We run robot cells that deburr, brush and grind castings. The robots carry hand grinders on home-made brackets, and these wear out, shift in their brackets and go back to the maker for every repair. We need a pneumatic grinding spindle made for a robot: a straight, rigid tool that drops into the split clamps we already own and that our own fitters can overhaul.

It works two shifts in any attitude, among metal dust and coolant mist. There is no electric supply at the tool. Each cell gives oiled air at 6.3 bar through a 10 mm hose, and a cell valve starts and stops it. Fitters must be able to lower the speed by hand at the tool. We change tools by hand and pay for every spare part. We expect to buy 400 a year.

| Need | Target or limit |
|---|---|
| Power, at 6.3 bar | 380 W |
| Free speed | 5,200 rpm |
| Stall torque | 2.8 Nm |
| Air used, running free | at most 0.8 m³/min |
| Tool | 6 mm shank, up to 0.2 kg |
| Force at the tool holder | 100 N sideways, 200 N endways |
| Robot clamp (existing) | 42 h7, 50 mm long |
| Girth | whole tool, with air connections, passes the 42 mm clamp |
| Overall length, with air connections | at most 220 mm |
| Mass without hose | at most 1.4 kg |
| Air ports (stores standard) | G 1/4 |
| Overhaul of wearing parts | hand tools only, no press or puller |
| Cost to make | about €700 |

**Design reasoning**

**What 42 mm allows**

The clamp settles most of this job. Everything has to live inside a 42 mm round, connections included, and I have 220 mm of length. I take peak power at half the free speed, as is usual for an air motor: 380 W at 2,600 rpm is 1.4 Nm, and the stall torque is twice that, 2.8 Nm.

A turbine is the first candidate. Even at a modest rim speed of 200 m/s, a 30 mm wheel turns at 127,000 rpm, and 5,200 rpm then needs a reduction of 24, so two gear stages. A vane motor is slower, pulls hard from rest and suits the oiled air.

Driving the tool directly from a vane motor would save the gear. But with one reduction of about 4.2, a cylinder 34 mm long does the work; without it the same bore needs 144 mm. The tool would grow from 199 to about 288 mm. So the motor runs at 22,000 rpm and is geared down.

A plain pair of gears with a 17-tooth pinion of module 0.5 would need a 72-tooth wheel. Side by side they span 45.5 mm over their tips, more than the clamp. A planetary stage is coaxial and shares the load. A 17-tooth sun, three 19-tooth planets and a fixed 55-tooth ring give 1 + 55/17 = 4.235, hence 5,195 rpm. The sun's tips measure 9.5 mm, so it can be cut on the rotor and still pass through a 10 mm bearing bore; 18 teeth would not clear.

At stall the rotor gives 2.8/4.235 = 0.66 Nm. On the sun's 4.25 mm pitch radius that is 156 N, or 52 N at each planet. Over 8 mm of face the tooth root sees about 45 MPa. Sun and planets are case-hardened 16MnCr5. The ring is broached in quenched and tempered 42CrMo4 and needs no hardening afterwards, which the cost aim favours.

**The motor**

The rotor is 23 mm and the bore 27 mm, set 1.94 mm off centre. That leaves a sealing gap of 0.06 mm on one side and 3.94 mm on the other. The four vanes are 8 mm high at mid-length, so half of that stays in the slot at full reach. Their curved backs leave only about 0.5 mm in the slot at the ends. I estimate an intake of 7 cm³ a turn. The work needed per turn at peak power is 2π × 0.33 = 2.1 J, which asks for a mean pressure of 3 bar before friction. With 6.3 bar at the inlet this is reasonable.

Vane tips pass the bore at about 31 m/s. The vanes are phenolic laminate, the cylinder is hardened and ground, and both end plates are bronze. A groove in the rear plate spans 95° and carries air under the vanes. As they stand 90° apart, one is always over it, wherever the motor has stopped.

A governor would hold the speed, but it costs length and money. Instead a flat port plate, laser-cut from 1.4 mm stainless sheet, meters the air both ways: a 3.6 mm jet for the supply, and a rim notch with roughly 12 × 3 mm open for the exhaust. Changing the speed means changing one cheap plate. The throttle in the silencer lowers it by hand.

**Holding the rotor to hundredths**

Each end of the rotor has a gap of 0.04 mm. Bought bearings alone scatter more than that. The rear plate's web is therefore ground to 2 ±0.01 mm, a wave washer draws the rotor forward with 30 N, and the rear spacer is picked from graded lengths.

The barrel and rear head centre the cylinder and plates directly, so their bores and the plates' rims carry close limits. By my estimate only 0.014 mm of the sealing gap remains in a poor combination. That needs proving on the first units. At the worst limits, even with h7 on the cylinder's rims, which the model lacks yet, plate and cylinder can each sit 0.034 mm off centre, opposite ways, and close the gap. These fits must be tightened before release.

**Side load at the nose**

The 100 N acts at the nut's face, 56 mm ahead of the front spindle bearing's middle. Two 12 × 28 × 8 angular contact bearings stand back to back. If they touched, their middles would be 8 mm apart and the front one would carry 800 N. A 6 mm spacer pair brings this to 100 × 70/14 = 500 N, against a static rating above 2 kN for this size. The spindle is solid there; at the 11.6 mm grinding relief, 100 N × 53 mm gives 35 MPa. It is hardened stainless 420, because its nose stands in coolant mist. Even tripled for the relief's sharp corners, the bending is 105 MPa, against a fatigue strength of some 400 MPa.

The tool sits in a standard ISO 15488 size 16 collet, which is a cheap spare. A nitrile cap snaps over the housing nose and leaves 0.6 mm round the neck. It is press-moulded, since that mould is simple enough for 400 a year.

**One screwed stack**

I could fix cylinder and ring gear with screws, but the ring gear's rim, 3.9 mm thick, has no room for them. Instead, the front housing and the rear head screw into the barrel on M38 × 1 and squeeze ring gear, spacer, plates and cylinder between them. A torque of 30 Nm gives about 5 kN. Friction at 0.1 on a 16 mm radius then holds 8 Nm, while the ring gear reacts 2.1 Nm. If it slipped, a 2 mm dowel 15.2 mm off the axis would take 140 N, or 45 MPa in shear. Between its two threads, the barrel's thinnest section is at the thread reliefs and carries 22 MPa. A 0.8 mm joint stays open in front of the barrel, so the clamp force goes into the stack.

The three housings are stainless 303, turned from bar. Aluminium would save about 100 g in the barrel, but the mass limit does not require it, and these fine threads are undone at every overhaul. Castings would need tooling and the same turning afterwards.

**Air ways**

Both G 1/4 ports sit 10.3 mm off the axis. The fitting's hexagon then reaches 20.3 mm, inside the barrel's 21. The price is thin walls: 1.4 mm beside the threads and 1.05 mm at the inlet's seal seat, where 6.3 bar makes only about 4 MPa. Spent air runs back along the cylinder to the silencer. Air leaking past the front plate leaves by its own 3 mm vent, so it does not blow the grease out of the gear. There are no cables.

**Assembly and overhaul**

The rear head stands socket up. Port plate, motor, barrel, gear spacer, ring gear, carrier and nose go in from above, then the cap, collet, fitting and silencer. For new vanes, the nose and barrel unscrew and the motor lifts out. With one M5 nut off, the rear plate and cylinder slide away. The front rotor bearing stays on its shaft and the rear one in its plate.

**Check against the brief**

Two changes called for below are not yet in the model: it still has the present silencer sleeve and the unwidened notch and duct mouth.

- Power: missed with the silencer on, where I estimate 365 W with its throttle open. With the exhaust open or piped away I estimate 450 W, to be tested. Before release the silencer needs a longer or coarser sleeve, for which 220 − 199 = 21 mm of length is free. How much of the back-pressure comes from the sleeve, and how much from the throttle ahead of it, has to be measured on the first unit. A freer sleeve may be louder.
- Free speed: missed with the silencer on, where I expect about 4,500 rpm. With the exhaust open or piped I expect 4,900 to 5,500 rpm, to be tested. The freer sleeve only narrows the miss, so before release the notch and the duct mouth behind it must be widened to give 5,200 rpm with the silencer on. The first unit decides the notch's final width. With the silencer off the spindle may then reach 5,200 × 5,200/4,500, about 6,000 rpm, so the operating instructions allow only tools rated for that.
- Stall torque: to be tested; estimate 3.2 Nm.
- Air: to be tested; estimate 0.71 m³/min for the notch as drawn, to be worked out again for the wider one.
- Hand speed control: met, downward only, with a small screwdriver in the throttle's slot.
- Tool change by hand: met, with two spanners, 20 mm on the nut and 17 mm on the spindle.
- Tool and forces: met by calculation for the spindle and its bearings, with 35 MPa of bending on top of about 50 MPa from the locknut, and 500 N sideways with 200 N endways at the front bearing. The collet's grip is to be tested.
- Clamp: met for size, 42 h7 over 65 mm less small end chamfers. How far its squeeze disturbs the motor's gaps is to be tested.
- Girth: met, 42 mm at most.
- Length: met, 199 mm with the collet on a 6 mm shank; a longer silencer may bring it to 220 mm at most.
- Ports: met, two of G 1/4.
- Mass: met, 1.22 kg as the sum of all pieces.
- Overhaul: met for vanes, O-rings and grease, which are changed singly. Bearings and planets have press fits that need a press or puller, so I supply them as ready-pressed exchange sets, which go in with hand tools but make dearer spares: the nose, the carrier with its planets, and the whole motor, because the rotor's end gaps depend on the cylinder's length too. Whether such sets will do is still to be asked of the buyer; if not, these fits must change. The head has no flats and is held by two plugs in its ports.
- Dust and mist: to be tested. The nose has narrow gaps and no rubbing seal; if they let dirt in, the cap needs a lip.
- Two shifts, any attitude: attitude met, with greased bearings and 30 N of spring against a rotor of under 2 N. Bearing and vane life is not shown; it must be worked out for the real hours under load.
- Cost: not costed; quotes for 400 a year must be set against the €700 before release. Bar-turned housings, the broached ring, bought rollers as planet pins, the laser-cut port plate and the missing governor serve it.

Two more trade-offs remain. Without a governor the speed falls under load. And fitting and silencer stand so close that a spanner has little swing on the fitting while the silencer is in place.

design.py (build123d, millimetres) builds the pieces and their assembly, and ends with product, the parts list, where each made piece names the folder of its shop programs. Its other words: bodies: what moves as one, the first standing still; joins: how the copies of a body hold; joints: a tree, each at 0 in the pose drawn; holds_by: the pair that keeps a setting, or hand, or load; flexible: thin and springy; stops: copies that meet at the end of a range; couples: gears, screws, belts and cables; followers: pushed along until they touch; order: each copy with the way it comes from, and how far; show: about six seconds of the product at work; stands: false if it is held, hung or bolted down; mounted: what a wall, door or bench holds; comes_out: pulls right out; planet: wheels on a carrier; yearly: how many are made in a year; spec: the ratings, loads, sizes and flows of such a product; drives: what moves each axis; tools: tool points with their payload; tolerances: datums, sizes and fits that matter, by piece. Part 1 of 2:

FILE: design.py
"""Straight pneumatic robot spindle: 380 W vane motor, planetary gear, 5,200 rpm at the collet.

Every piece is built about its own z axis, which points to the rear. A station is a distance behind the nut's face.
A clock angle runs the way the spindle turns, clockwise seen from the rear. A contour is a list of corners
(diameter, z), or (diameter, z, chamfer).
"""

import math

from build123d import *


# ---- Edges and fits
EDGE = 0.3  # broken edge
LEAD_IN = 0.5
THREAD_CHAMFER = 0.6
FINE_PITCH = 1  # all housing, nut and locknut threads
THREAD_RELIEF_W, THREAD_RELIEF_OVER = 2, 0.4
GRIND_RELIEF_W, GRIND_RELIEF_UNDER = 1, 0.4
QUENCH_R = 0.5  # inside corners of the hardened cylinder
SLIP = 0.03  # play of a located piece
PRESS = 0.02  # of a ground pin in a reamed hole
JOURNAL_OVER = 0.005  # k5
SEAT_FIT = 0.01  # a bearing seat is so much over size where its ring slides (H7), and under where it is pressed (M7)
ROTOR_K5, SPINDLE_K5, SEAT_M7 = (0.001, 0.007), (0.001, 0.009), (-0.021, 0)  # ISO 286 limits, from the bearing's own size
REAM_STOCK, REAM_ROOM = 0.2, 1  # a blind reamed hole is drilled so much smaller and deeper
FINE_GROOVE_DEPTH, FINE_GROOVE_FLOOR = 0.3, 0.1  # a 90 degree vee where spanner flats end

# ---- Bearings: bore, outside, width
SPINDLE_BEARING = (12, 28, 8)  # 7001, back to back; spacers of equal length give their preload
FRONT_BEARING = (10, 22, 6)  # 6900 with light-contact seals, which part the gear's grease from the motor's air
REAR_BEARING = (6, 19, 6)  # 626 with shields, a push fit (h6) on its journal
BEARING_SHIFT = 0.04  # the preload draws the 626's inner ring so far forward, to the end of its play
RACE_SHARE, RACE_GAP = 0.32, 0.6

# ---- Collet and its seat: ISO 15488 size 16
COLLET_GAUGE_D, COLLET_ANGLE, COLLET_L, SHANK_D = 16, 8, 27.5, 6
COLLET_HEAD_D, COLLET_HEAD_ANGLE, COLLET_CONE_L, COLLET_HEAD_L = 16.6, 30, 3.8, 4.6
COLLET_GROOVE_D, COLLET_GROOVE_END = 13.8, 7.3
COLLET_SLITS, COLLET_SLIT_W, COLLET_BRIDGE = 6, 0.4, 3.5  # from each end
NOSE_THREAD_D = 19  # M19 x 1

# ---- Collet nut
NUT_D, NUT_L, NUT_AF, NUT_FLATS_L = 23, 18, 20, 7
NUT_FACE_D, NUT_BEVEL_L, NUT_REAR_CHAMFER = 19, 1.3, 0.8
NUT_MOUTH_D, NUT_RECESS_D = 12.8, 17.2
NUT_LIP_FROM, NUT_LIP_TO = 5, 6.3  # draws the collet out
NUT_LIP_BORE, NUT_LIP_OFFSET = COLLET_HEAD_D, 0.55  # bored off centre, so that a thumb tilts the collet in and out
NUT_DRAW = 3  # room for the nut to go on and close the collet from 6 to 5.2

# ---- Spindle
NOSE_AT = 10
NECK_D, NOSE_THREAD_L = 19, 13
SPINDLE_AF, SPINDLE_FLATS_FROM, SPINDLE_FLATS_TO = 17, 16, 25.5
SHANK_ROOM_D, SHANK_ROOM_DEPTH = 10.5, 28
RING_SHOULDER_D, RING_SHOULDER_L = 16.5, 1  # bears on the inner rings only
DRIVE_AF, DRIVE_D, DRIVE_L, DRIVE_PLAY = 9, 10.2, 5.5, 0.1  # the carrier floats on this hexagon

# ---- Cap
CAP_AT, CAP_L, CAP_HUB_D, CAP_D = 36, 13.5, 24, 38
CAP_HUB_L, CAP_RIM_L = 8.7, 3.2
CAP_BLEND_R, CAP_EDGE_R = 2.5, 0.8
CAP_BORE, CAP_GRIP = 20.2, 0.5  # clear of the neck; stretched so much on the bead

# ---- Front housing
FRONT_D, FRONT_L, FRONT_BEVEL, FRONT_REAR_CHAMFER = 41.5, 20.5, 1.5, 0.7
FRONT_AF, FRONT_FLATS_L = 38, 6
JOINT_GAP, JOINT_NECK_W = 0.8, 1  # stays open: the front housing tightens on the motor
BEAD_D, BEAD_NECK_D, BEAD_L, BEAD_NECK_L = 28, 26.8, 1.3, 1.2  # the cap snaps over it
FRONT_WALL, OUTER_RING_BORE, RUNNING_BORE_D = 2.5, 24, 19.6
BEARING_SPACER_L, BEARING_SPACER_PLAY = 6, 0.1
RETAINER_THREAD_D, RETAINER_L = 30, 5  # M30 x 1
RETAINER_SLOT_W, RETAINER_SLOT_DEPTH = 3, 1.5  # for a peg spanner
LOCKNUT_AF, LOCKNUT_L = 16, 4.5  # M12 x 1

# ---- Main housing, with the same socket at each end
BARREL_D, BARREL_L = 42, 65  # 42 h7, for the robot's split clamp
BARREL_BORE = 36.5
HOUSING_THREAD_D, HOUSING_THREAD_L = 38, 6  # M38 x 1
SEAL_BORE, PILOT_L = 38.8, 2
SEAL_GROOVE_D, SEAL_GROOVE_W = 36.4, 2.2
ORING_BORE, ORING_CORD = 36, 1.5

# ---- Rear head
HEAD_D, HEAD_L, BOSS_D, BOSS_L, BOSS_BLEND_R = 41.6, 26.2, 36.5, 9, 0.4
PORT_R, INLET_CLOCK, OUTLET_CLOCK = 10.3, 62, 187
PORT_THREAD_D, PORT_PITCH, PORT_DRILL_D = 13.157, 1.337, 11.8  # G 1/4, ISO 228
PORT_THREAD_L, PORT_DEPTH = 10, 12.5
PORT_SEAT_D, PORT_SEAT_DEPTH, PORT_SEAT_EDGE = 13.8, 2.2, 0.2  # shuts the fitting's O-ring in, and squeezes it by a fifth
INLET_HOLE_D, INLET_HOLE_DEPTH, INLET_HOLE_R = 5.5, 6, 12  # from the socket's floor to the inlet port
INLET_SEAL_BORE, INLET_SEAT_D, INLET_SEAT_DEPTH = 6, 8.9, 1.2  # grips an O-ring round that hole, squeezed by a fifth
DUCT_W, DUCT_DEPTH, DUCT_R, DUCT_SPREAD = 10, 8, 11.8, 10  # its mouth lies so many degrees to each side of the gate
DUCT_END_R = 6  # it crosses to the outlet port near the axis, and leaves the motor's rim a floor to stand on
NUT_ROOM_D, NUT_ROOM_DEPTH = 11, 3

# ---- Planetary gear: 1 + 55 / 17 = 4.235, so 22,000 rpm at the rotor give 5,195 at the collet
MODULE, PRESSURE_ANGLE, BACKLASH = 0.5, 20, 0.04
SUN_TEETH, PLANET_TEETH, PLANETS = 17, 19, 3
RING_TEETH = SUN_TEETH + 2 * PLANET_TEETH
RATIO = 1 + RING_TEETH / SUN_TEETH
PLANET_R = MODULE * (SUN_TEETH + PLANET_TEETH) / 2
PLANET_W, RING_W, RING_BORE = 8, 9.5, 26.7
RING_SKIRT_BORE = 29  # behind the teeth and clear of the broach; a notch across this skirt takes the front dowel
PLANET_PIN_D, PLANET_PIN_L = 3, 15.8  # a bearing roller, within h5
NEEDLE_D, NEEDLE_L, NEEDLE_PLAY = 5, 7, 0.008  # the planet's bore is G6
WASHER_BORE, WASHER_D, WASHER_T = 3.2, 7, 0.5
CARRIER_D, CARRIER_L, CARRIER_HUB_D, CARRIER_HUB_L, CARRIER_FLANGE_L, CARRIER_BORE = 25.5, 18, 14.5, 2, 4, 11
WINDOW_W, WINDOW_CORNER_R, WINDOW_FLOOR, PLANET_END_PLAY = 13, 2.2, 2.5, 0.3
WINDOW_L = PLANET_W + 2 * WASHER_T + PLANET_END_PLAY
GEAR_SPACER_L, GEAR_SPACER_BORE = 2.6, 19
CARRIER_END_PLAY = 0.4  # between the spindle's shoulder and the gear spacer

# ---- Vane motor: it takes in about 7 cm3 a turn. Motor angles are clock angles from the sealing line.
MOTOR_CLOCK = 12  # of the sealing line
ROTOR_D, ROTOR_END_GAP = 23, 0.04  # the rear spacer sets both gaps; it is picked in steps of 0.01 with the bearing under preload
SEALING_GAP = 2 * SLIP  # outlasts the play of plates and cylinder
MOTOR_POSITION = 0.02  # zone for the cylinder's bore and for each plate's bearing seat, from their rims
SUN_L, SUN_NECK_D, ROTOR_THREAD_D, ROTOR_THREAD_PITCH, ROTOR_THREAD_L = 8.5, 7, 5, 0.8, 3.8
ROTOR_NUT_AF, ROTOR_NUT_L = 8, 2.5
VANES, VANE_T, VANE_H, VANE_CROWN_R, VANE_END_GAP = 4, 1.5, 8, 2, 0.06
SLOT_W, SLOT_FLOOR, SLOT_FLAT_L, SLOT_SAW_R = 1.6, 3.2, 12, 20  # slots and vanes end outside the spacers and the plates' bores
VANE_FLAT_L = 11  # shorter than the slot's, so that air gets under a vane that has sunk to the floor
CYLINDER_D, CYLINDER_BORE, CYLINDER_L, CYLINDER_COLLAR_L = 34, 27, 34, 5.5
ECCENTRICITY = (CYLINDER_BORE - ROTOR_D) / 2 - SEALING_GAP
FEED_HOLE_D, FEED_HOLE_R, FEED_HOLE_ANGLES = 3, 14.4, (24, 42)  # carry air to the front pocket
FEED_POCKET, FEED_POCKET_W, FEED_POCKET_DEPTH = (13.5, 22, 62), 5, 4  # radius and motor angles
JET_D, JET_R, JET_ANGLE = 3.6, 13, 42  # in the port plate; it meters the supply
GATE_W, GATE_R, GATE_ANGLE, GATE_CORNER_R = 12, 12.5, 300, 1  # a notch in its rim; with the jet it sets the free speed
VENT_D, VENT_R, VENT_ANGLE, VENT_MOUTH_R = 3, 14.3, 343, 7.8  # lets leak air out from behind the front bearing to the head's rear face
FEED_WINDOW_W = 4
EXHAUST_HOLES = [(5, 202, (9, 16)), (5, 235, (12, 19, 26)), (5, 270, (9, 16, 23)), (3, 315, (13, 21))]  # diameter, motor angle, z
CHANNEL_R, CHANNEL_W, CHANNEL_FROM, CHANNEL_TO = 15, 10, 205, 322  # leads spent air to the rear
PLATE_WEB, PLATE_RELIEF_DEPTH, SPACER_PLAY = 2, 0.4, 0.2
WEB_TOLERANCE = 0.01  # plus or minus, on the rear plate
FRONT_SPACER_D, FRONT_FLOAT = 12, 0.5  # the front bearing slides in its seat, with so much room ahead of it
REAR_SPACER_D, REAR_RELIEF_D, REAR_BEARING_SUNK = 8.5, 15, 0.1
LIFT_GROOVE, LIFT_GROOVE_W, LIFT_GROOVE_DEPTH = (7.2, 65, 160), 2, 0.8  # feeds air under a vane until the next has passed the feed pockets
LIFT_FEED_W, LIFT_FEED_ANGLE = 1.5, 30  # leaves the window there and runs aslant, so that a vane's end always rests on the plate
WAVE_D, WAVE_BORE, WAVE_T, WAVE_ROOM, WAVE_FREE_H, WAVES = 21.6, 17.5, 0.3, 1, 1.5, 3  # 30 N, forward through both rotor bearings
PORT_PLATE_T, PORT_PLATE_PLAY = 1.4, 0.2
FRONT_DOWEL = (2, 18, 15.2, 3.5)  # diameter, length, radius (1.5 d inside the rim), length in the cylinder
REAR_DOWEL = (2.5, 18, 14.3, 4.5)  # likewise; pressed into the rear plate
KEY_DOWEL, KEY_ANGLE = (3, 6, 12.5, 4.8), 110  # likewise, pressed into the head; with the rear dowel it lets the port plate in one way only
DOWEL_PLAY, DOWEL_END_ROOM = 0.1, 0.3

# ---- Push-in fitting for 10 mm hose, and throttle silencer
STUD_L, STUD_BORE = 8, 8
STUD_NECK_D, FITTING_SEAL_BORE = 11.4, 11  # the fitting's O-ring sits in this neck
FITTING_D, FITTING_L = 17.6, 24.5
FITTING_AF, FITTING_CORNER_D, FITTING_HEX_FROM, FITTING_HEX_L = 18, 20, 2.2, 5.6
HOSE_D, HOSE_STOP = 10, 6
RELEASE_D, RELEASE_STEM_D, RELEASE_GAP, RELEASE_T, RELEASE_EDGE_R = 17.6, 13, 1.2, 2.3, 0.9
RELEASE_INSIDE = 6
SILENCER_D, SILENCER_L, SILENCER_SEAL_D, SILENCER_SEAL_T = 16, 20, 14.5, 1.2
SILENCER_AF, SILENCER_HEX_L, SILENCER_CONE_L, SILENCER_CONE_D = 14, 3.4, 1, 7
SILENCER_BORE, SILENCER_STEM_D, SILENCER_HOLE_D, SILENCER_HOLE_AT = 13.5, 11.5, 5, 7
THROTTLE_SEAT_D, THROTTLE_SEAT_AT, THROTTLE_LIFT, THROTTLE_PLUG_D, THROTTLE_ROOM_D = STUD_BORE, 3, 5, 9, 9.5
THROTTLE_PLUG_L, THROTTLE_ROOM_END, THROTTLE_SLOT = 2, 12, (0.6, 0.8)
THROTTLE_THREAD_D, THROTTLE_PITCH, THROTTLE_PROUD, THROTTLE_TIP_D, THROTTLE_TIP_L, THROTTLE_TIP_R = 5, 0.8, 0.9, 3.4, 1.2, 0.9

# ---- How the flats stand: clock angles
NUT_CLOCK, SPINDLE_CLOCK, FRONT_CLOCK, FITTING_CLOCK, SILENCER_CLOCK = 102, 54, 139, -7, 30

# ---- Stations
AXIS_Z = BARREL_D / 2
FRONT_AT = CAP_AT + CAP_L
BARREL_AT = FRONT_AT + FRONT_L + JOINT_GAP
HEAD_AT = BARREL_AT + BARREL_L
PORTS_AT = HEAD_AT + HEAD_L + BOSS_L
BEARING_1_AT = FRONT_AT + FRONT_WALL
BEARING_SPACER_AT = BEARING_1_AT + SPINDLE_BEARING[2]
BEARING_2_AT = BEARING_SPACER_AT + BEARING_SPACER_L
LOCKNUT_AT = BEARING_2_AT + SPINDLE_BEARING[2]
CARRIER_AT = LOCKNUT_AT + RETAINER_L
RING_AT = CARRIER_AT + CARRIER_HUB_L + CARRIER_FLANGE_L
PLANET_AT = RING_AT + (WINDOW_L - PLANET_W) / 2
GEAR_SPACER_AT = CARRIER_AT + CARRIER_L + CARRIER_END_PLAY
FRONT_PLATE_AT = GEAR_SPACER_AT + GEAR_SPACER_L
FRONT_BEARING_AT = FRONT_PLATE_AT + FRONT_FLOAT
FRONT_SEAT_L = FRONT_FLOAT + FRONT_BEARING[2] + WAVE_ROOM
FRONT_PLATE_L = FRONT_SEAT_L + PLATE_WEB
CYLINDER_AT = FRONT_PLATE_AT + FRONT_PLATE_L
ROTOR_AT = CYLINDER_AT + ROTOR_END_GAP
REAR_PLATE_AT = CYLINDER_AT + CYLINDER_L
REAR_PLATE_L = PLATE_WEB + REAR_BEARING[2] + REAR_BEARING_SUNK
REAR_BEARING_AT = REAR_PLATE_AT + PLATE_WEB
ROTOR_NUT_AT = REAR_BEARING_AT - BEARING_SHIFT + REAR_BEARING[2]
PORT_PLATE_AT = REAR_PLATE_AT + REAR_PLATE_L
FLOOR_AT = PORT_PLATE_AT + PORT_PLATE_T
FRONT_DOWEL_AT = CYLINDER_AT + FRONT_DOWEL[3] - FRONT_DOWEL[1]
REAR_DOWEL_AT = REAR_PLATE_AT - REAR_DOWEL[3]
KEY_DOWEL_AT = FLOOR_AT + KEY_DOWEL[3] - KEY_DOWEL[1]
PLANET_PIN_AT = CARRIER_AT + (CARRIER_HUB_L + CARRIER_L - PLANET_PIN_L) / 2

# ---- Sizes that follow
STACK_D = BARREL_BORE - SLIP
SOCKET_D = CYLINDER_D + SLIP
SEAL_L = PILOT_L + SEAL_GROOVE_W
SPIGOT_L = SEAL_L + HOUSING_THREAD_L
ROTOR_L = CYLINDER_L - 2 * ROTOR_END_GAP
FRONT_SPACER_L = WAVE_ROOM + PLATE_WEB + ROTOR_END_GAP
REAR_SPACER_L = PLATE_WEB + ROTOR_END_GAP - BEARING_SHIFT
VANE_L = CYLINDER_L - 2 * VANE_END_GAP
ROTOR_CLOCK = MOTOR_CLOCK + (SPINDLE_CLOCK - MOTOR_CLOCK) * RATIO
PLANET_CLOCKS = [SPINDLE_CLOCK + k * 360 / PLANETS for k in range(PLANETS)]
VANE_CLOCKS = [ROTOR_CLOCK + k * 360 / VANES for k in range(VANES)]
PORT_ANGLES = (INLET_CLOCK - MOTOR_CLOCK, OUTLET_CLOCK - MOTOR_CLOCK)
DUCT_MOUTH = (DUCT_R, GATE_ANGLE - DUCT_SPREAD, GATE_ANGLE + DUCT_SPREAD)
FEED_WINDOW = (JET_R, *FEED_POCKET[1:])
BORE_CENTRE = (-ECCENTRICITY, 0)
FROM_Z0 = (Align.CENTER, Align.CENTER, Align.MIN)


# ---- Sketches and features that several pieces share
def tan(degrees):
    return math.tan(math.radians(degrees))


def polar(r, clock, centre=(0, 0)):
    return (centre[0] + r * math.cos(math.radians(clock)), centre[1] - r * math.sin(math.radians(clock)))


def point_length(d, angle=118):
    """Length of a drill's point."""
    return d / 2 / tan(angle / 2)


def chamfered(corners):
    """The closed contour as (diameter, z), with its chamfers cut."""
    points = []
    for k, (d, z, *size) in enumerate(corners):
        if not size:
            points.append((d, z))
            continue
        for other in (corners[k - 1], corners[(k + 1) % len(corners)]):
            share = size[0] / math.hypot((other[0] - d) / 2, other[1] - z)
            points.append((d + (other[0] - d) * share, z + (other[1] - z) * share))
    return points


def half_section(outside, inside=None):
    """The face to revolve between two contours, both from front to rear."""
    inside = inside or [(0, outside[0][1]), (0, outside[-1][1])]
    with BuildSketch(Plane.XZ) as section:
        Polygon(*[(d / 2, z) for d, z in chamfered(inside + outside[::-1])], align=None)
    return section.sketch


def plain(d, length, edge=0):
    """Contour of a plain round or bore."""
    return [(d, 0, edge), (d, length, edge)] if edge else [(d, 0), (d, length)]


def rim_at(piece, d, z):
    """The round edge of that diameter at z."""
    return piece.edges().filter_by(GeomType.CIRCLE).filter_by(lambda rim: math.dist((rim.radius, rim.arc_center.Z), (d / 2, z)) < 0.01)


def groove(floor_d, rim_d, z, width):
    """Section of a turned groove that starts at z."""
    small, large = sorted((floor_d, rim_d + math.copysign(0.2, rim_d - floor_d)))
    return half_section([(large, z), (large, z + width)], [(small, z), (small, z + width)])


def fine_groove(d, z):
    """Section of the vee round a diameter at z."""
    floor_d, half = d - 2 * FINE_GROOVE_DEPTH, FINE_GROOVE_FLOOR / 2
    return half_section([(floor_d + 2, z - half - 1), (floor_d + 2, z + half + 1)], [(floor_d, z - half), (floor_d, z + half)])


def flats(across, d, z):
    """What two spanner flats take off a round."""
    with BuildSketch(Plane.XY.offset(z)) as section:
        Rectangle(d + 2, d + 2)
        Rectangle(across, d + 2, mode=Mode.SUBTRACT)
    return section.sketch


def kidney(r, start, end, width, z, centre=(0, 0)):
    """A curved slot between two clock angles."""
    with BuildSketch(Plane.XY.offset(z)) as section:
        with BuildLine(mode=Mode.PRIVATE) as path:
            ThreePointArc(*[polar(r, clock, centre) for clock in (start, (start + end) / 2, end)])
        SlotArc(path.wire(), width)
    return section.sketch


def straight_slot(ends, width, z):
    """A slot between two centres."""
    with BuildSketch(Plane.XY.offset(z)) as section:
        SlotCenterPoint((Vector(ends[0]) + Vector(ends[1])) / 2, ends[1], width)
    return section.sketch


def channel(z):
    """The exhaust channel, whose floor follows the cylinder's bore."""
    return kidney(CHANNEL_R + CHANNEL_W / 2, CHANNEL_FROM, CHANNEL_TO, CHANNEL_W, z, BORE_CENTRE)


def rounded_pocket(outline, height):
    """The room that a bull-nosed cutter leaves, with a rounded floor at either end."""
    with BuildPart() as room:
        extrude(outline, height, dir=(0, 0, 1))
        fillet(room.edges().filter_by(GeomType.CIRCLE), QUENCH_R)
    return room.part


def drilled(d, depth):
    """A drilled hole with its point, down from z = 0."""
    with BuildPart() as hole:
        revolve(half_section([(d, -depth), (d, 0)], [(0, -depth - point_length(d)), (0, 0)]), Axis.Z)
    return hole.part


def lead_in(d, size=EDGE, angle=90):
    """The countersink at the mouth of a hole, down from z = 0."""
    with BuildPart() as cone:
        revolve(half_section([(d, -size / tan(angle / 2)), (d + 2 * size, 0)]), Axis.Z)
    return cone.part


def tooth_flank(teeth, thickness, radii):
    """Radius and half angle of an involute tooth, at each of the radii."""
    pitch_r = MODULE * teeth / 2
    base_r = pitch_r * math.cos(math.radians(PRESSURE_ANGLE))

    def involute(r):
        angle = math.acos(min(base_r / r, 1))
        return math.tan(angle) - angle

    return [(r, math.degrees(thickness / 2 / pitch_r + involute(pitch_r) - involute(r))) for r in radii]


def toothed(teeth, flank):
    """A toothed outline with a tooth on +x."""
    (root_r, root_half), (tip_r, tip_half), pitch = flank[0], flank[-1], 360 / teeth
    with BuildSketch() as section:
        with BuildLine():
            for clock in (k * pitch for k in range(teeth)):
                Spline(*[polar(r, clock - half) for r, half in flank])
                ThreePointArc(*[polar(tip_r, clock + step) for step in (-tip_half, 0, tip_half)])
                Spline(*[polar(r, clock + half) for r, half in flank[::-1]])
                ThreePointArc(*[polar(root_r, clock + step) for step in (root_half, pitch / 2, pitch - root_half)])
        make_face()
    return section.sketch


def tooth_gaps(teeth, z):
    """What the hob takes off a blank: full-depth teeth remain, whose flanks flare into the root."""
    radii = [MODULE * (teeth / 2 + step) for step in (-1.25, -1.1, -0.85, -0.45, -0.1, 0.25, 0.6, 1.1)]
    flank = tooth_flank(teeth, math.pi * MODULE / 2 - BACKLASH, radii)
    flared = [(r, half + math.degrees(flare * MODULE / r)) for (r, half), flare in zip(flank, (0.4, 0.15, 0.03))]
    with BuildSketch(Plane.XY.offset(z)) as gaps:
        Circle(MODULE * teeth)
        add(toothed(teeth, flared + flank[len(flared):]), mode=Mode.SUBTRACT)
    return gaps.sketch


# ---- Collet nut
NUT_OUTSIDE = [(NUT_FACE_D, 0), (NUT_D, NUT_BEVEL_L), (NUT_D, NUT_L, NUT_REAR_CHAMFER)]
NUT_MOUTH_L = COLLET_CONE_L - (COLLET_HEAD_D - NUT_MOUTH_D) / 2 / tan(COLLET_HEAD_ANGLE)
NUT_CONE = [(NUT_MOUTH_D, 0), (NUT_MOUTH_D, NUT_MOUTH_L), (COLLET_HEAD_D, COLLET_CONE_L)]
NUT_CORE_D, NUT_RELIEF_D = NOSE_THREAD_D - FINE_PITCH, NOSE_THREAD_D + THREAD_RELIEF_OVER
NUT_RAMP_FROM = NOSE_AT - NUT_DRAW
NUT_RELIEF_FROM = NUT_RAMP_FROM + (NUT_RELIEF_D - NUT_CORE_D) / 2
NUT_LIP_D = NUT_LIP_BORE - 2 * NUT_LIP_OFFSET
NUT_LIP_CENTRE = (0, NUT_LIP_OFFSET)  # toward a round side, where the wall is thick
NUT_LIP = [(NUT_LIP_D, NUT_LIP_FROM), (NUT_LIP_D, NUT_LIP_TO, EDGE), (NUT_CORE_D, NUT_LIP_TO)]
NUT_RAMP = [(NUT_CORE_D, NUT_RAMP_FROM), (NUT_RELIEF_D, NUT_RELIEF_FROM)]  # keeps the relief from under the flats
NUT_THREAD = [(NOSE_THREAD_D, NUT_RELIEF_FROM), (NOSE_THREAD_D, NUT_L)]
NUT_RECESS = (NUT_RECESS_D, NUT_LIP_D, COLLET_CONE_L, NUT_LIP_FROM - COLLET_CONE_L)
NUT_RELIEF = (NUT_RELIEF_D, NOSE_THREAD_D, NUT_RELIEF_FROM, THREAD_RELIEF_W)


def make_collet_nut():
    with BuildPart() as nut:
        revolve(half_section(NUT_OUTSIDE, NUT_CONE + [(COLLET_HEAD_D, NUT_LIP_FROM)] + NUT_LIP + NUT_RAMP + NUT_THREAD), Axis.Z)
        for sizes in (NUT_RECESS, NUT_RELIEF):
            revolve(groove(*sizes), Axis.Z, mode=Mode.SUBTRACT)
        with Locations((*NUT_LIP_CENTRE, COLLET_CONE_L)):
            Cylinder(NUT_LIP_BORE / 2, NUT_LIP_TO - COLLET_CONE_L, align=FROM_Z0, mode=Mode.SUBTRACT)
        revolve(fine_groove(NUT_D, NUT_FLATS_L), Axis.Z, mode=Mode.SUBTRACT)
        extrude(flats(NUT_AF, NUT_D, 0), NUT_FLATS_L, mode=Mode.SUBTRACT)
    return nut.part


# ---- Spindle, from its nose
SPINDLE_SHOULDER = BEARING_1_AT - NOSE_AT
SPINDLE_THREAD_END = CARRIER_AT - NOSE_AT
SPINDLE_L = SPINDLE_THREAD_END + DRIVE_L
SPINDLE_JOURNAL_D = SPINDLE_BEARING[0] + JOURNAL_OVER
LOCK_THREAD_D, LOCK_THREAD_FROM = SPINDLE_BEARING[0], LOCKNUT_AT - NOSE_AT
SEAT_L = (COLLET_GAUGE_D - SHANK_ROOM_D) / 2 / tan(COLLET_ANGLE)
SPINDLE_OUTSIDE = [
    (NECK_D, 0, THREAD_CHAMFER), (NECK_D, SPINDLE_SHOULDER - RING_SHOULDER_L, EDGE),
    (RING_SHOULDER_D, SPINDLE_SHOULDER - RING_SHOULDER_L), (RING_SHOULDER_D, SPINDLE_SHOULDER),
    (SPINDLE_JOURNAL_D, SPINDLE_SHOULDER), (SPINDLE_JOURNAL_D, LOCK_THREAD_FROM - THREAD_RELIEF_W),
    (LOCK_THREAD_D, LOCK_THREAD_FROM), (LOCK_THREAD_D, SPINDLE_THREAD_END, THREAD_CHAMFER),
    (DRIVE_D, SPINDLE_THREAD_END), (DRIVE_D, SPINDLE_L, THREAD_CHAMFER)]
SPINDLE_SEAT = [(COLLET_GAUGE_D, 0), (SHANK_ROOM_D, SEAT_L)]
SPINDLE_GRIND_RELIEF = (LOCK_THREAD_D - GRIND_RELIEF_UNDER, SPINDLE_JOURNAL_D, SPINDLE_SHOULDER, GRIND_RELIEF_W)
SPINDLE_THREAD_RELIEF = (LOCK_THREAD_D - 1.5 * FINE_PITCH, SPINDLE_JOURNAL_D, LOCK_THREAD_FROM - THREAD_RELIEF_W, THREAD_RELIEF_W)


def make_spindle():
    room = [(SHANK_ROOM_D, SHANK_ROOM_DEPTH), (0, SHANK_ROOM_DEPTH + point_length(SHANK_ROOM_D)), (0, SPINDLE_L)]
    with BuildPart() as spindle:
        revolve(half_section(SPINDLE_OUTSIDE, SPINDLE_SEAT + room), Axis.Z)
        for sizes in (SPINDLE_GRIND_RELIEF, SPINDLE_THREAD_RELIEF):
            revolve(groove(*sizes), Axis.Z, mode=Mode.SUBTRACT)
        for z in (SPINDLE_FLATS_FROM, SPINDLE_FLATS_TO):
            revolve(fine_groove(NECK_D, z), Axis.Z, mode=Mode.SUBTRACT)
        extrude(flats(SPINDLE_AF, NECK_D, SPINDLE_FLATS_FROM), SPINDLE_FLATS_TO - SPINDLE_FLATS_FROM, mode=Mode.SUBTRACT)
        with BuildSketch(Plane.XY.offset(SPINDLE_THREAD_END)):
            Circle(NECK_D / 2)
            RegularPolygon((DRIVE_AF - DRIVE_PLAY) / 2, 6, major_radius=False, mode=Mode.SUBTRACT)
        extrude(amount=DRIVE_L, mode=Mode.SUBTRACT)
    return spindle.part


# ---- Cap
CAP_BEAD_FROM, CAP_BEAD_TO = CAP_L - BEAD_NECK_L - BEAD_L, CAP_L - BEAD_NECK_L
CAP_OUTSIDE = [(CAP_HUB_D, 0), (CAP_HUB_D, CAP_HUB_L), (CAP_D, CAP_L - CAP_RIM_L), (CAP_D, CAP_L)]
CAP_SEAT_D, CAP_LIP_D = BEAD_D - CAP_GRIP, BEAD_NECK_D - CAP_GRIP
CAP_INSIDE = [(CAP_BORE, 0), (CAP_BORE, CAP_BEAD_FROM), (CAP_SEAT_D, CAP_BEAD_FROM), (CAP_SEAT_D, CAP_BEAD_TO),
              (CAP_LIP_D, CAP_BEAD_TO), (CAP_LIP_D, CAP_L, EDGE)]


def make_cap():
    with BuildPart() as cap:
        revolve(half_section(CAP_OUTSIDE, CAP_INSIDE), Axis.Z)
        for (d, z), radius in zip(CAP_OUTSIDE, (CAP_EDGE_R, CAP_BLEND_R, CAP_EDGE_R)):
            fillet(rim_at(cap, d, z), radius)
    return cap.part


# ---- Front housing, from its face
FRONT_MOUTH = FRONT_L + JOINT_GAP
FRONT_END = RING_AT - FRONT_AT
FRONT_NOSE = -BEAD_L - BEAD_NECK_L
FRONT_THREAD = (FRONT_MOUTH + SEAL_L, FRONT_MOUTH + SPIGOT_L)
RETAINER_FROM = LOCKNUT_AT - FRONT_AT
FRONT_OUTSIDE = [
    (BEAD_D, FRONT_NOSE, LEAD_IN), (BEAD_D, 0), (FRONT_D, 0, FRONT_BEVEL), (FRONT_D, FRONT_L, FRONT_REAR_CHAMFER),
    (SEAL_BORE - SLIP, FRONT_L), (SEAL_BORE - SLIP, FRONT_MOUTH + PILOT_L), (HOUSING_THREAD_D, FRONT_MOUTH + PILOT_L),
    (HOUSING_THREAD_D, FRONT_THREAD[1] - THREAD_CHAMFER), (STACK_D, FRONT_THREAD[1]), (STACK_D, FRONT_END, LEAD_IN)]
FRONT_INSIDE = [
    (RUNNING_BORE_D, FRONT_NOSE, EDGE), (RUNNING_BORE_D, FRONT_WALL - RING_SHOULDER_L), (OUTER_RING_BORE, FRONT_WALL - RING_SHOULDER_L),
    (OUTER_RING_BORE, FRONT_WALL), (SPINDLE_BEARING[1], FRONT_WALL), (SPINDLE_BEARING[1], RETAINER_FROM - THREAD_RELIEF_W, EDGE),
    (RETAINER_THREAD_D, RETAINER_FROM - THREAD_RELIEF_W), (RETAINER_THREAD_D, FRONT_END)]
BEAD_GROOVE = (BEAD_NECK_D, BEAD_D, -BEAD_NECK_L, BEAD_NECK_L)
FRONT_NECK = (SEAL_GROOVE_D, SEAL_BORE, FRONT_L, JOINT_NECK_W)
FRONT_SEAL_GROOVE = (SEAL_GROOVE_D, SEAL_BORE, FRONT_MOUTH + PILOT_L, SEAL_GROOVE_W)
RETAINER_RELIEF = (RETAINER_THREAD_D + THREAD_RELIEF_OVER, RETAINER_THREAD_D, RETAINER_FROM - THREAD_RELIEF_W, THREAD_RELIEF_W)


def make_front_housing():
    with BuildPart() as housing:
        revolve(half_section(FRONT_OUTSIDE, FRONT_INSIDE), Axis.Z)
        for sizes in (BEAD_GROOVE, FRONT_NECK, FRONT_SEAL_GROOVE, RETAINER_RELIEF):
            revolve(groove(*sizes), Axis.Z, mode=Mode.SUBTRACT)
        revolve(fine_groove(FRONT_D, FRONT_FLATS_L), Axis.Z, mode=Mode.SUBTRACT)
        extrude(flats(FRONT_AF, FRONT_D, 0), FRONT_FLATS_L, mode=Mode.SUBTRACT)
    return housing.part


# ---- Main housing
BARREL_RELIEF_AT = SPIGOT_L + LEAD_IN
BARREL_OUTSIDE = [(BARREL_D, 0, LEAD_IN), (BARREL_D, BARREL_L, EDGE)]
BARREL_SOCKET = [(SEAL_BORE, 0, LEAD_IN), (SEAL_BORE, SEAL_L), (HOUSING_THREAD_D, SEAL_L),
                 (HOUSING_THREAD_D, BARREL_RELIEF_AT + THREAD_RELIEF_W), (BARREL_BORE, BARREL_RELIEF_AT + THREAD_RELIEF_W)]
BARREL_INSIDE = BARREL_SOCKET + [(d, BARREL_L - z, *size) for d, z, *size in BARREL_SOCKET[::-1]]
BARREL_RELIEFS = [(HOUSING_THREAD_D + THREAD_RELIEF_OVER, HOUSING_THREAD_D, z, THREAD_RELIEF_W)
                  for z in (BARREL_RELIEF_AT, BARREL_L - BARREL_RELIEF_AT - THREAD_RELIEF_W)]


def make_main_housing():
    with BuildPart() as housing:
        revolve(half_section(BARREL_OUTSIDE, BARREL_INSIDE), Axis.Z)
        for sizes in BARREL_RELIEFS:
            revolve(groove(*sizes), Axis.Z, mode=Mode.SUBTRACT)
    return housing.part


# ---- Rear head, from its shoulder; +x is the motor's sealing line
HEAD_END = HEAD_L + BOSS_L
HEAD_FLOOR = FLOOR_AT - HEAD_AT
HEAD_OUTSIDE = [
    (HOUSING_THREAD_D, -SPIGOT_L, THREAD_CHAMFER), (HOUSING_THREAD_D, -PILOT_L), (SEAL_BORE - SLIP, -PILOT_L), (SEAL_BORE - SLIP, 0),
    (HEAD_D, 0, EDGE), (HEAD_D, HEAD_L, EDGE), (BOSS_D, HEAD_L), (BOSS_D, HEAD_END, EDGE)]
HEAD_INSIDE = [(SOCKET_D, -SPIGOT_L, LEAD_IN), (SOCKET_D, HEAD_FLOOR), (NUT_ROOM_D, HEAD_FLOOR),
               (NUT_ROOM_D, HEAD_FLOOR + NUT_ROOM_DEPTH), (0, HEAD_FLOOR + NUT_ROOM_DEPTH), (0, HEAD_END)]
HEAD_SEAL_GROOVE = (SEAL_GROOVE_D, SEAL_BORE, -SEAL_L, SEAL_GROOVE_W)
HEAD_DOWEL_DEPTH = REAR_DOWEL_AT + REAR_DOWEL[1] - FLOOR_AT + DOWEL_END_ROOM
PORTS = [polar(PORT_R, angle) for angle in PORT_ANGLES]
INLET_HOLE, VENT, KEY = polar(INLET_HOLE_R, JET_ANGLE), polar(VENT_R, VENT_ANGLE), polar(KEY_DOWEL[2], KEY_ANGLE)
DUCT = (polar(DUCT_R, GATE_ANGLE), polar(DUCT_END_R, PORT_ANGLES[1]))
KEY_HOLE_D, KEY_HOLE_DEPTH = KEY_DOWEL[0] - PRESS, KEY_DOWEL[3]


def make_rear_head():
    with BuildPart() as head:
        revolve(half_section(HEAD_OUTSIDE, HEAD_INSIDE), Axis.Z)
        fillet(rim_at(head, BOSS_D, HEAD_L), BOSS_BLEND_R)
        revolve(groove(*HEAD_SEAL_GROOVE), Axis.Z, mode=Mode.SUBTRACT)
        for outline in (kidney(*DUCT_MOUTH, DUCT_W, HEAD_FLOOR), straight_slot(DUCT, DUCT_W, HEAD_FLOOR)):
            extrude(outline, DUCT_DEPTH, dir=(0, 0, 1), mode=Mode.SUBTRACT)
        with Locations(Location((*INLET_HOLE, HEAD_FLOOR), (180, 0, 0))):
            add(drilled(INLET_HOLE_D, INLET_HOLE_DEPTH), mode=Mode.SUBTRACT)
        with Locations((*INLET_HOLE, HEAD_FLOOR)):
            Cylinder(INLET_SEAT_D / 2, INLET_SEAT_DEPTH, align=FROM_Z0, mode=Mode.SUBTRACT)
        with Locations(*[(x, y, HEAD_END) for x, y in PORTS]):
            add(drilled(PORT_DRILL_D, PORT_DEPTH), mode=Mode.SUBTRACT)
            Hole(PORT_THREAD_D / 2, PORT_THREAD_L)
        with Locations((*PORTS[0], HEAD_END)):
            Hole(PORT_SEAT_D / 2, PORT_SEAT_DEPTH)
            add(lead_in(PORT_SEAT_D, PORT_SEAT_EDGE), mode=Mode.SUBTRACT)
        with Locations((*VENT, HEAD_FLOOR)):
            Cylinder(VENT_D / 2, HEAD_END - HEAD_FLOOR, align=FROM_Z0, mode=Mode.SUBTRACT)
        with Locations(Location((REAR_DOWEL[2], 0, HEAD_FLOOR), (180, 0, 0))):
            add(drilled(REAR_DOWEL[0] + DOWEL_PLAY, HEAD_DOWEL_DEPTH), mode=Mode.SUBTRACT)
            add(lead_in(REAR_DOWEL[0] + DOWEL_PLAY, LEAD_IN, 118), mode=Mode.SUBTRACT)
        with Locations(Location((*KEY, HEAD_FLOOR), (180, 0, 0))):
            add(drilled(KEY_DOWEL[0] - REAM_STOCK, KEY_HOLE_DEPTH + REAM_ROOM), mode=Mode.SUBTRACT)
            Hole(KEY_HOLE_D / 2, KEY_HOLE_DEPTH)
            add(lead_in(KEY_HOLE_D, EDGE, 118), mode=Mode.SUBTRACT)
    return head.part


# ---- Spacers, locknut and retaining ring: outside and inside contours
INNER_SPACER = (plain(RING_SHOULDER_D, BEARING_SPACER_L), plain(SPINDLE_BEARING[0] + BEARING_SPACER_PLAY, BEARING_SPACER_L, EDGE))
OUTER_SPACER = (plain(SPINDLE_BEARING[1] - BEARING_SPACER_PLAY, BEARING_SPACER_L, EDGE), plain(OUTER_RING_BORE, BEARING_SPACER_L))
FRONT_SPACER = (plain(FRONT_SPACER_D, FRONT_SPACER_L), plain(FRONT_BEARING[0] + SLIP, FRONT_SPACER_L))
REAR_SPACER = (plain(REAR_SPACER_D, REAR_SPACER_L), plain(REAR_BEARING[0] + SLIP, REAR_SPACER_L))
LOCKNUT_D = LOCKNUT_AF + 3
LOCKNUT_BEVEL = (LOCKNUT_D - LOCKNUT_AF) / 2 * tan(30)
LOCKNUT = ([(LOCKNUT_AF, 0), (LOCKNUT_D, LOCKNUT_BEVEL), (LOCKNUT_D, LOCKNUT_L - LOCKNUT_BEVEL), (LOCKNUT_AF, LOCKNUT_L)],
           plain(LOCK_THREAD_D, LOCKNUT_L))
RETAINER = (plain(RETAINER_THREAD_D, RETAINER_L, THREAD_CHAMFER), plain(OUTER_RING_BORE, RETAINER_L, EDGE))


def make_ring(outside, inside):
    with BuildPart() as ring:
        revolve(half_section(outside, inside), Axis.Z)
    return ring.part


def make_inner_spacer():
    return make_ring(*INNER_SPACER)


def make_outer_spacer():
    return make_ring(*OUTER_SPACER)


def make_front_rotor_spacer():
    return make_ring(*FRONT_SPACER)


def make_rear_rotor_spacer():
    return make_ring(*REAR_SPACER)


def make_locknut():
    with BuildPart() as nut:
        revolve(half_section(*LOCKNUT), Axis.Z)
        with BuildSketch():
            RegularPolygon(LOCKNUT_AF / 2, 6, major_radius=False)
        extrude(amount=LOCKNUT_L, mode=Mode.INTERSECT)
    return nut.part


def make_retaining_ring():
    with BuildPart() as ring:
        revolve(half_section(*RETAINER), Axis.Z)
        with BuildSketch(Plane.XY.offset(RETAINER_L)):
            Rectangle(RETAINER_THREAD_D + 2, RETAINER_SLOT_W)
        extrude(amount=-RETAINER_SLOT_DEPTH, mode=Mode.SUBTRACT)
    return ring.part


# ---- Planetary gear
WINDOW_FROM = CARRIER_HUB_L + CARRIER_FLANGE_L
CARRIER_OUTSIDE = [(CARRIER_HUB_D, 0, EDGE), (CARRIER_HUB_D, CARRIER_HUB_L), (CARRIER_D, CARRIER_HUB_L, EDGE), (CARRIER_D, CARRIER_L, EDGE)]
CARRIER_INSIDE = [(DRIVE_AF, 0, EDGE), (DRIVE_AF, DRIVE_L), (CARRIER_BORE, DRIVE_L), (CARRIER_BORE, CARRIER_L, LEAD_IN)]
PLANET_D, PLANET_BORE = MODULE * (PLANET_TEETH + 2), NEEDLE_D + NEEDLE_PLAY
PLANET_BLANK = (plain(PLANET_D, PLANET_W, EDGE), plain(PLANET_BORE, PLANET_W, EDGE))
PLANET_PIN_HOLE_D = PLANET_PIN_D - PRESS
RING_ROOT_R = MODULE * (RING_TEETH / 2 + 1.25)
RING_GAP = tooth_flank(RING_TEETH, math.pi * MODULE / 2 + BACKLASH, [RING_BORE / 2 + (RING_ROOT_R - RING_BORE / 2) * k / 3 for k in range(4)])
RING_L = GEAR_SPACER_AT - RING_AT
RING_BLANK = (plain(STACK_D, RING_L, EDGE), [(RING_BORE, 0, EDGE), (RING_BORE, RING_W, EDGE), (RING_SKIRT_BORE, RING_W), (RING_SKIRT_BORE, RING_L, EDGE)])
RING_NOTCH_W, RING_NOTCH_DEPTH = FRONT_DOWEL[0] + DOWEL_PLAY, GEAR_SPACER_AT - FRONT_DOWEL_AT + DOWEL_END_ROOM
GEAR_SPACER = (plain(STACK_D, GEAR_SPACER_L, EDGE), plain(GEAR_SPACER_BORE, GEAR_SPACER_L, EDGE))


def make_carrier():
    with BuildPart() as carrier:
        revolve(half_section(CARRIER_OUTSIDE, CARRIER_INSIDE), Axis.Z)
        with BuildSketch():
            RegularPolygon(DRIVE_AF / 2, 6, major_radius=False)
        extrude(amount=DRIVE_L, mode=Mode.SUBTRACT)
        for k in range(PLANETS):
            outward = (*polar(1, k * 360 / PLANETS), 0)
            with BuildSketch(Plane((*polar(WINDOW_FLOOR, k * 360 / PLANETS), WINDOW_FROM + WINDOW_L / 2), (0, 0, 1), outward)):
                RectangleRounded(WINDOW_L, WINDOW_W, WINDOW_CORNER_R)
            extrude(amount=CARRIER_D / 2, mode=Mode.SUBTRACT)
        with PolarLocations(PLANET_R, PLANETS):
            Hole(PLANET_PIN_HOLE_D / 2)
    return carrier.part


def make_planet():
    with BuildPart() as planet:
        revolve(half_section(*PLANET_BLANK), Axis.Z)
        extrude(tooth_gaps(PLANET_TEETH, 0), PLANET_W, dir=(0, 0, 1), mode=Mode.SUBTRACT)
    return planet.part


def make_ring_gear():
    with BuildPart() as ring:
        revolve(half_section(*RING_BLANK), Axis.Z)
        extrude(toothed(RING_TEETH, RING_GAP), RING_W, dir=(0, 0, 1), mode=Mode.SUBTRACT)
        with BuildSketch(Plane.YZ):
            with Locations((0, RING_L)):
                Rectangle(RING_NOTCH_W, 2 * RING_NOTCH_DEPTH)
                RegularPolygon(RING_NOTCH_W / 2 + EDGE, 4)  # its lead-in
        extrude(amount=STACK_D, mode=Mode.SUBTRACT)
    return ring.part


def make_gear_spacer():
    with BuildPart() as spacer:
        revolve(half_section(*GEAR_SPACER), Axis.Z)
        with Locations((FRONT_DOWEL[2], 0)):
            Hole((FRONT_DOWEL[0] + DOWEL_PLAY) / 2)
    return spacer.part


# ---- Rotor, from the front of its drum
SUN_FROM = PLANET_AT - ROTOR_AT
SUN_D = MODULE * (SUN_TEETH + 2)
FRONT_JOURNAL_D, FRONT_JOURNAL_FROM = FRONT_BEARING[0] + JOURNAL_OVER, FRONT_BEARING_AT - ROTOR_AT
REAR_JOURNAL_D, REAR_JOURNAL_TO = REAR_BEARING[0], ROTOR_NUT_AT - ROTOR_AT - THREAD_RELIEF_W
ROTOR_THREAD = (ROTOR_NUT_AT - ROTOR_AT - EDGE, ROTOR_NUT_AT - ROTOR_AT + ROTOR_THREAD_L)
ROTOR_OUTSIDE = [
    (SUN_D, SUN_FROM, EDGE), (SUN_D, FRONT_JOURNAL_FROM), (FRONT_JOURNAL_D, FRONT_JOURNAL_FROM + LEAD_IN), (FRONT_JOURNAL_D, 0),
    (ROTOR_D, 0), (ROTOR_D, ROTOR_L), (REAR_JOURNAL_D, ROTOR_L), (REAR_JOURNAL_D, REAR_JOURNAL_TO, EDGE),
    (ROTOR_THREAD_D, REAR_JOURNAL_TO), (ROTOR_THREAD_D, ROTOR_THREAD[1], LEAD_IN)]
SUN_NECK = (SUN_NECK_D, SUN_D, SUN_FROM + SUN_L, FRONT_JOURNAL_FROM - SUN_FROM - SUN_L)
FRONT_JOURNAL_RELIEF = (FRONT_BEARING[0] - GRIND_RELIEF_UNDER, FRONT_JOURNAL_D, -GRIND_RELIEF_W, GRIND_RELIEF_W)
REAR_JOURNAL_RELIEF = (REAR_BEARING[0] - GRIND_RELIEF_UNDER, REAR_JOURNAL_D, ROTOR_L, GRIND_RELIEF_W)


def make_rotor():
    with BuildPart() as rotor:
        revolve(half_section(ROTOR_OUTSIDE), Axis.Z)
        for sizes in (SUN_NECK, FRONT_JOURNAL_RELIEF, REAR_JOURNAL_RELIEF):
            revolve(groove(*sizes), Axis.Z, mode=Mode.SUBTRACT)
        extrude(tooth_gaps(SUN_TEETH, SUN_FROM), SUN_L, dir=(0, 0, 1), mode=Mode.SUBTRACT)
        for k in range(VANES):
            with BuildSketch(Plane.XZ.rotated((0, 0, k * 360 / VANES))):
                with Locations((SLOT_FLOOR + SLOT_SAW_R, ROTOR_L / 2)):
                    SlotCenterToCenter(SLOT_FLAT_L, 2 * SLOT_SAW_R, rotation=90)
            extrude(amount=SLOT_W / 2, both=True, mode=Mode.SUBTRACT)
    return rotor.part


def make_vane():
    """Its tip runs along z through the origin; its back follows the sawn slot."""
    with BuildPart() as vane:
        with BuildSketch(Plane.XZ):
            with Locations((SLOT_SAW_R - VANE_H, 0)):
                SlotCenterToCenter(VANE_FLAT_L, 2 * SLOT_SAW_R, rotation=90)
            Rectangle(2 * VANE_H, VANE_L, mode=Mode.INTERSECT)
        extrude(amount=VANE_T / 2, both=True)
        with BuildSketch():
            with Locations((-VANE_CROWN_R, 0)):
                Circle(VANE_CROWN_R)
                Rectangle(VANE_H, 2 * VANE_CROWN_R, align=(Align.MAX, Align.CENTER))
        extrude(amount=VANE_L, both=True, mode=Mode.INTERSECT)
    return vane.part


# ---- Cylinder and end plates; +x is the sealing line
CYLINDER_OUTSIDE = [(STACK_D, 0, EDGE), (STACK_D, CYLINDER_COLLAR_L - (STACK_D - CYLINDER_D) / 2), (CYLINDER_D, CYLINDER_COLLAR_L), (CYLINDER_D, CYLINDER_L, EDGE)]
FRONT_SEAT_D, REAR_SEAT_D = FRONT_BEARING[1] + SEAT_FIT, REAR_BEARING[1] - SEAT_FIT
FRONT_PLATE = (plain(STACK_D, FRONT_PLATE_L, EDGE), [
    (FRONT_SEAT_D, 0, EDGE), (FRONT_SEAT_D, FRONT_SEAT_L), (FRONT_SPACER_D + SPACER_PLAY, FRONT_SEAT_L, EDGE), (FRONT_SPACER_D + SPACER_PLAY, FRONT_PLATE_L)])

REAR_PLATE = (plain(CYLINDER_D, REAR_PLATE_L, EDGE), [
    (REAR_SPACER_D + SPACER_PLAY, 0), (REAR_SPACER_D + SPACER_PLAY, PLATE_WEB - PLATE_RELIEF_DEPTH), (REAR_RELIEF_D, PLATE_WEB - PLATE_RELIEF_DEPTH),
    (REAR_RELIEF_D, PLATE_WEB), (REAR_SEAT_D, PLATE_WEB), (REAR_SEAT_D, REAR_PLATE_L, EDGE)])
LIFT_FEED = (polar(*LIFT_GROOVE[:2]), polar(JET_R, LIFT_FEED_ANGLE))
WAVE_MIDDLE = FRONT_SEAT_L - WAVE_ROOM / 2
VENT_RIM, VENT_CROSS_DEPTH = (*polar(STACK_D / 2, VENT_ANGLE), WAVE_MIDDLE), STACK_D / 2 - VENT_MOUTH_R
REAR_DOWEL_HOLE_D = REAR_DOWEL[0] - PRESS


def make_cylinder():
    with BuildPart() as cylinder:
        revolve(half_section(CYLINDER_OUTSIDE), Axis.Z)
        with Locations(BORE_CENTRE):
            Hole(CYLINDER_BORE / 2)
        with Locations(*[polar(FEED_HOLE_R, angle) for angle in FEED_HOLE_ANGLES]):
            Hole(FEED_HOLE_D / 2)
        with Locations(VENT):
            Hole(VENT_D / 2)
        for z in (-FEED_POCKET_DEPTH, CYLINDER_L - FEED_POCKET_DEPTH):
            add(rounded_pocket(kidney(*FEED_POCKET, FEED_POCKET_W, z), 2 * FEED_POCKET_DEPTH), mode=Mode.SUBTRACT)
        add(rounded_pocket(channel(CYLINDER_COLLAR_L), CYLINDER_L), mode=Mode.SUBTRACT)
        for d, angle, rows in EXHAUST_HOLES:
            with Locations(*[Plane((*BORE_CENTRE, z), z_dir=(*polar(1, angle), 0)) for z in rows]):
                Cylinder(d / 2, CYLINDER_D, align=FROM_Z0, mode=Mode.SUBTRACT)
        for (d, _, r, depth), z, tilt in ((FRONT_DOWEL, 0, 180), (REAR_DOWEL, CYLINDER_L, 0)):
            with Locations(Location((r, 0, z), (tilt, 0, 0))):
                add(drilled(d + DOWEL_PLAY, depth + DOWEL_END_ROOM), mode=Mode.SUBTRACT)
        with Locations((REAR_DOWEL[2], 0, CYLINDER_L)):
            add(lead_in(REAR_DOWEL[0] + DOWEL_PLAY), mode=Mode.SUBTRACT)
    return cylinder.part


def make_front_plate():
    with BuildPart() as plate:
        revolve(half_section(*FRONT_PLATE), Axis.Z)
        with Locations(Plane(VENT_RIM, z_dir=(*polar(1, VENT_ANGLE), 0))):
            add(drilled(VENT_D, VENT_CROSS_DEPTH), mode=Mode.SUBTRACT)
        with Locations((*VENT, FRONT_PLATE_L)):
            add(drilled(VENT_D, FRONT_PLATE_L - WAVE_MIDDLE), mode=Mode.SUBTRACT)
        with Locations((FRONT_DOWEL[2], 0)):
            Hole((FRONT_DOWEL[0] + DOWEL_PLAY) / 2)
    return plate.part


def make_rear_plate():
    with BuildPart() as plate:
        revolve(half_section(*REAR_PLATE), Axis.Z)
        extrude(kidney(*FEED_WINDOW, FEED_WINDOW_W, 0), REAR_PLATE_L, dir=(0, 0, 1), mode=Mode.SUBTRACT)
        extrude(channel(0), REAR_PLATE_L, dir=(0, 0, 1), mode=Mode.SUBTRACT)
        for outline in (kidney(*LIFT_GROOVE, LIFT_GROOVE_W, 0), straight_slot(LIFT_FEED, LIFT_FEED_W, 0)):
            extrude(outline, LIFT_GROOVE_DEPTH, dir=(0, 0, 1), mode=Mode.SUBTRACT)
        with Locations(VENT):
            Hole(VENT_D / 2)
        with Locations(Location((REAR_DOWEL[2], 0, 0), (180, 0, 0))):
            Hole(REAR_DOWEL_HOLE_D / 2)
            add(lead_in(REAR_DOWEL_HOLE_D), mode=Mode.SUBTRACT)
    return plate.part


def port_pattern():
    """Outline of the port plate: jet, exhaust gate, holes for vent and key, a notch for the rear dowel. Its middle opens the rear bearing to the duct."""
    with BuildSketch() as pattern:
        Circle((CYLINDER_D - PORT_PLATE_PLAY) / 2)
        Circle(NUT_ROOM_D / 2, mode=Mode.SUBTRACT)
        with Locations(polar(JET_R, JET_ANGLE)):
            Circle(JET_D / 2, mode=Mode.SUBTRACT)
        with Locations(polar(GATE_R + GATE_W / 2, GATE_ANGLE)):
            RectangleRounded(GATE_W, GATE_W, GATE_CORNER_R, rotation=-GATE_ANGLE, mode=Mode.SUBTRACT)
        for centre, d in ((VENT, VENT_D), (KEY, KEY_DOWEL[0] + PORT_PLATE_PLAY)):
            with Locations(centre):
                Circle(d / 2, mode=Mode.SUBTRACT)
        add(straight_slot(((REAR_DOWEL[2], 0), (CYLINDER_D / 2, 0)), REAR_DOWEL[0] + LEAD_IN, 0), mode=Mode.SUBTRACT)
    return pattern.sketch


def make_port_plate():
    with BuildPart() as plate:
        extrude(port_pattern(), PORT_PLATE_T, dir=(0, 0, 1))
    return plate.part


# ---- Bought parts
def race_d(bearing):
    return bearing[0] + RACE_SHARE * (bearing[1] - bearing[0])


def make_inner_ring(bearing):
    return make_ring(plain(race_d(bearing), bearing[2]), plain(bearing[0], bearing[2]))


def make_outer_ring(bearing):
    return make_ring(plain(bearing[1], bearing[2], EDGE), plain(race_d(bearing) + RACE_GAP, bearing[2]))


def make_pin(d, length):
    with BuildPart() as pin:
        Cylinder(d / 2, length, align=FROM_Z0)
        chamfer(pin.edges().filter_by(GeomType.CIRCLE), d / 10)
    return pin.part


def make_o_ring(bore):
    with BuildPart() as ring:
        Torus((bore + ORING_CORD) / 2, ORING_CORD / 2)
    return ring.part


def make_rotor_nut():
    with BuildPart() as nut:
        revolve(half_section(plain(ROTOR_NUT_AF + 3 * LEAD_IN, ROTOR_NUT_L, 1.5 * LEAD_IN), plain(ROTOR_THREAD_D, ROTOR_NUT_L)), Axis.Z)
        with BuildSketch():
            RegularPolygon(ROTOR_NUT_AF / 2, 6, major_radius=False)
        extrude(amount=ROTOR_NUT_L, mode=Mode.INTERSECT)
    return nut.part


def make_wave_washer():
    """At its free height, about its middle plane."""
    steps, rise = 8, (WAVE_FREE_H - WAVE_T) / 2
    with BuildPart() as washer:
        for half in range(2 * WAVES):
            for clock in ((half + k / steps) * 180 / WAVES for k in range(steps + 1)):
                middle = (*polar((WAVE_D + WAVE_BORE) / 4, clock), rise * math.cos(math.radians(WAVES * clock)))
                with BuildSketch(Plane(middle, (*polar(1, clock), 0), (*polar(1, clock + 90), 0))):
                    Rectangle((WAVE_D - WAVE_BORE) / 2, WAVE_T)
            loft()
    return washer.part


def make_collet():
    def cone(z):
        return COLLET_GAUGE_D - 2 * (z - NOSE_AT) * tan(COLLET_ANGLE), z

    outside = [(COLLET_HEAD_D - 2 * COLLET_CONE_L * tan(COLLET_HEAD_ANGLE), 0), (COLLET_HEAD_D, COLLET_CONE_L), (COLLET_HEAD_D, COLLET_HEAD_L),
               (COLLET_GROOVE_D, COLLET_HEAD_L), (COLLET_GROOVE_D, COLLET_GROOVE_END), cone(COLLET_GROOVE_END), (*cone(COLLET_L), LEAD_IN)]
    with BuildPart() as collet:
        revolve(half_section(outside, plain(SHANK_D, COLLET_L, EDGE)), Axis.Z)
        for z, start in ((0, 0), (COLLET_BRIDGE, 180 / COLLET_SLITS)):
            with BuildSketch(Plane.XY.offset(z)):
                with PolarLocations(COLLET_HEAD_D / 2, COLLET_SLITS, start):
                    Rectangle(COLLET_HEAD_D - SHANK_D / 2, COLLET_SLIT_W)
            extrude(amount=COLLET_L - COLLET_BRIDGE, mode=Mode.SUBTRACT)
    return collet.part
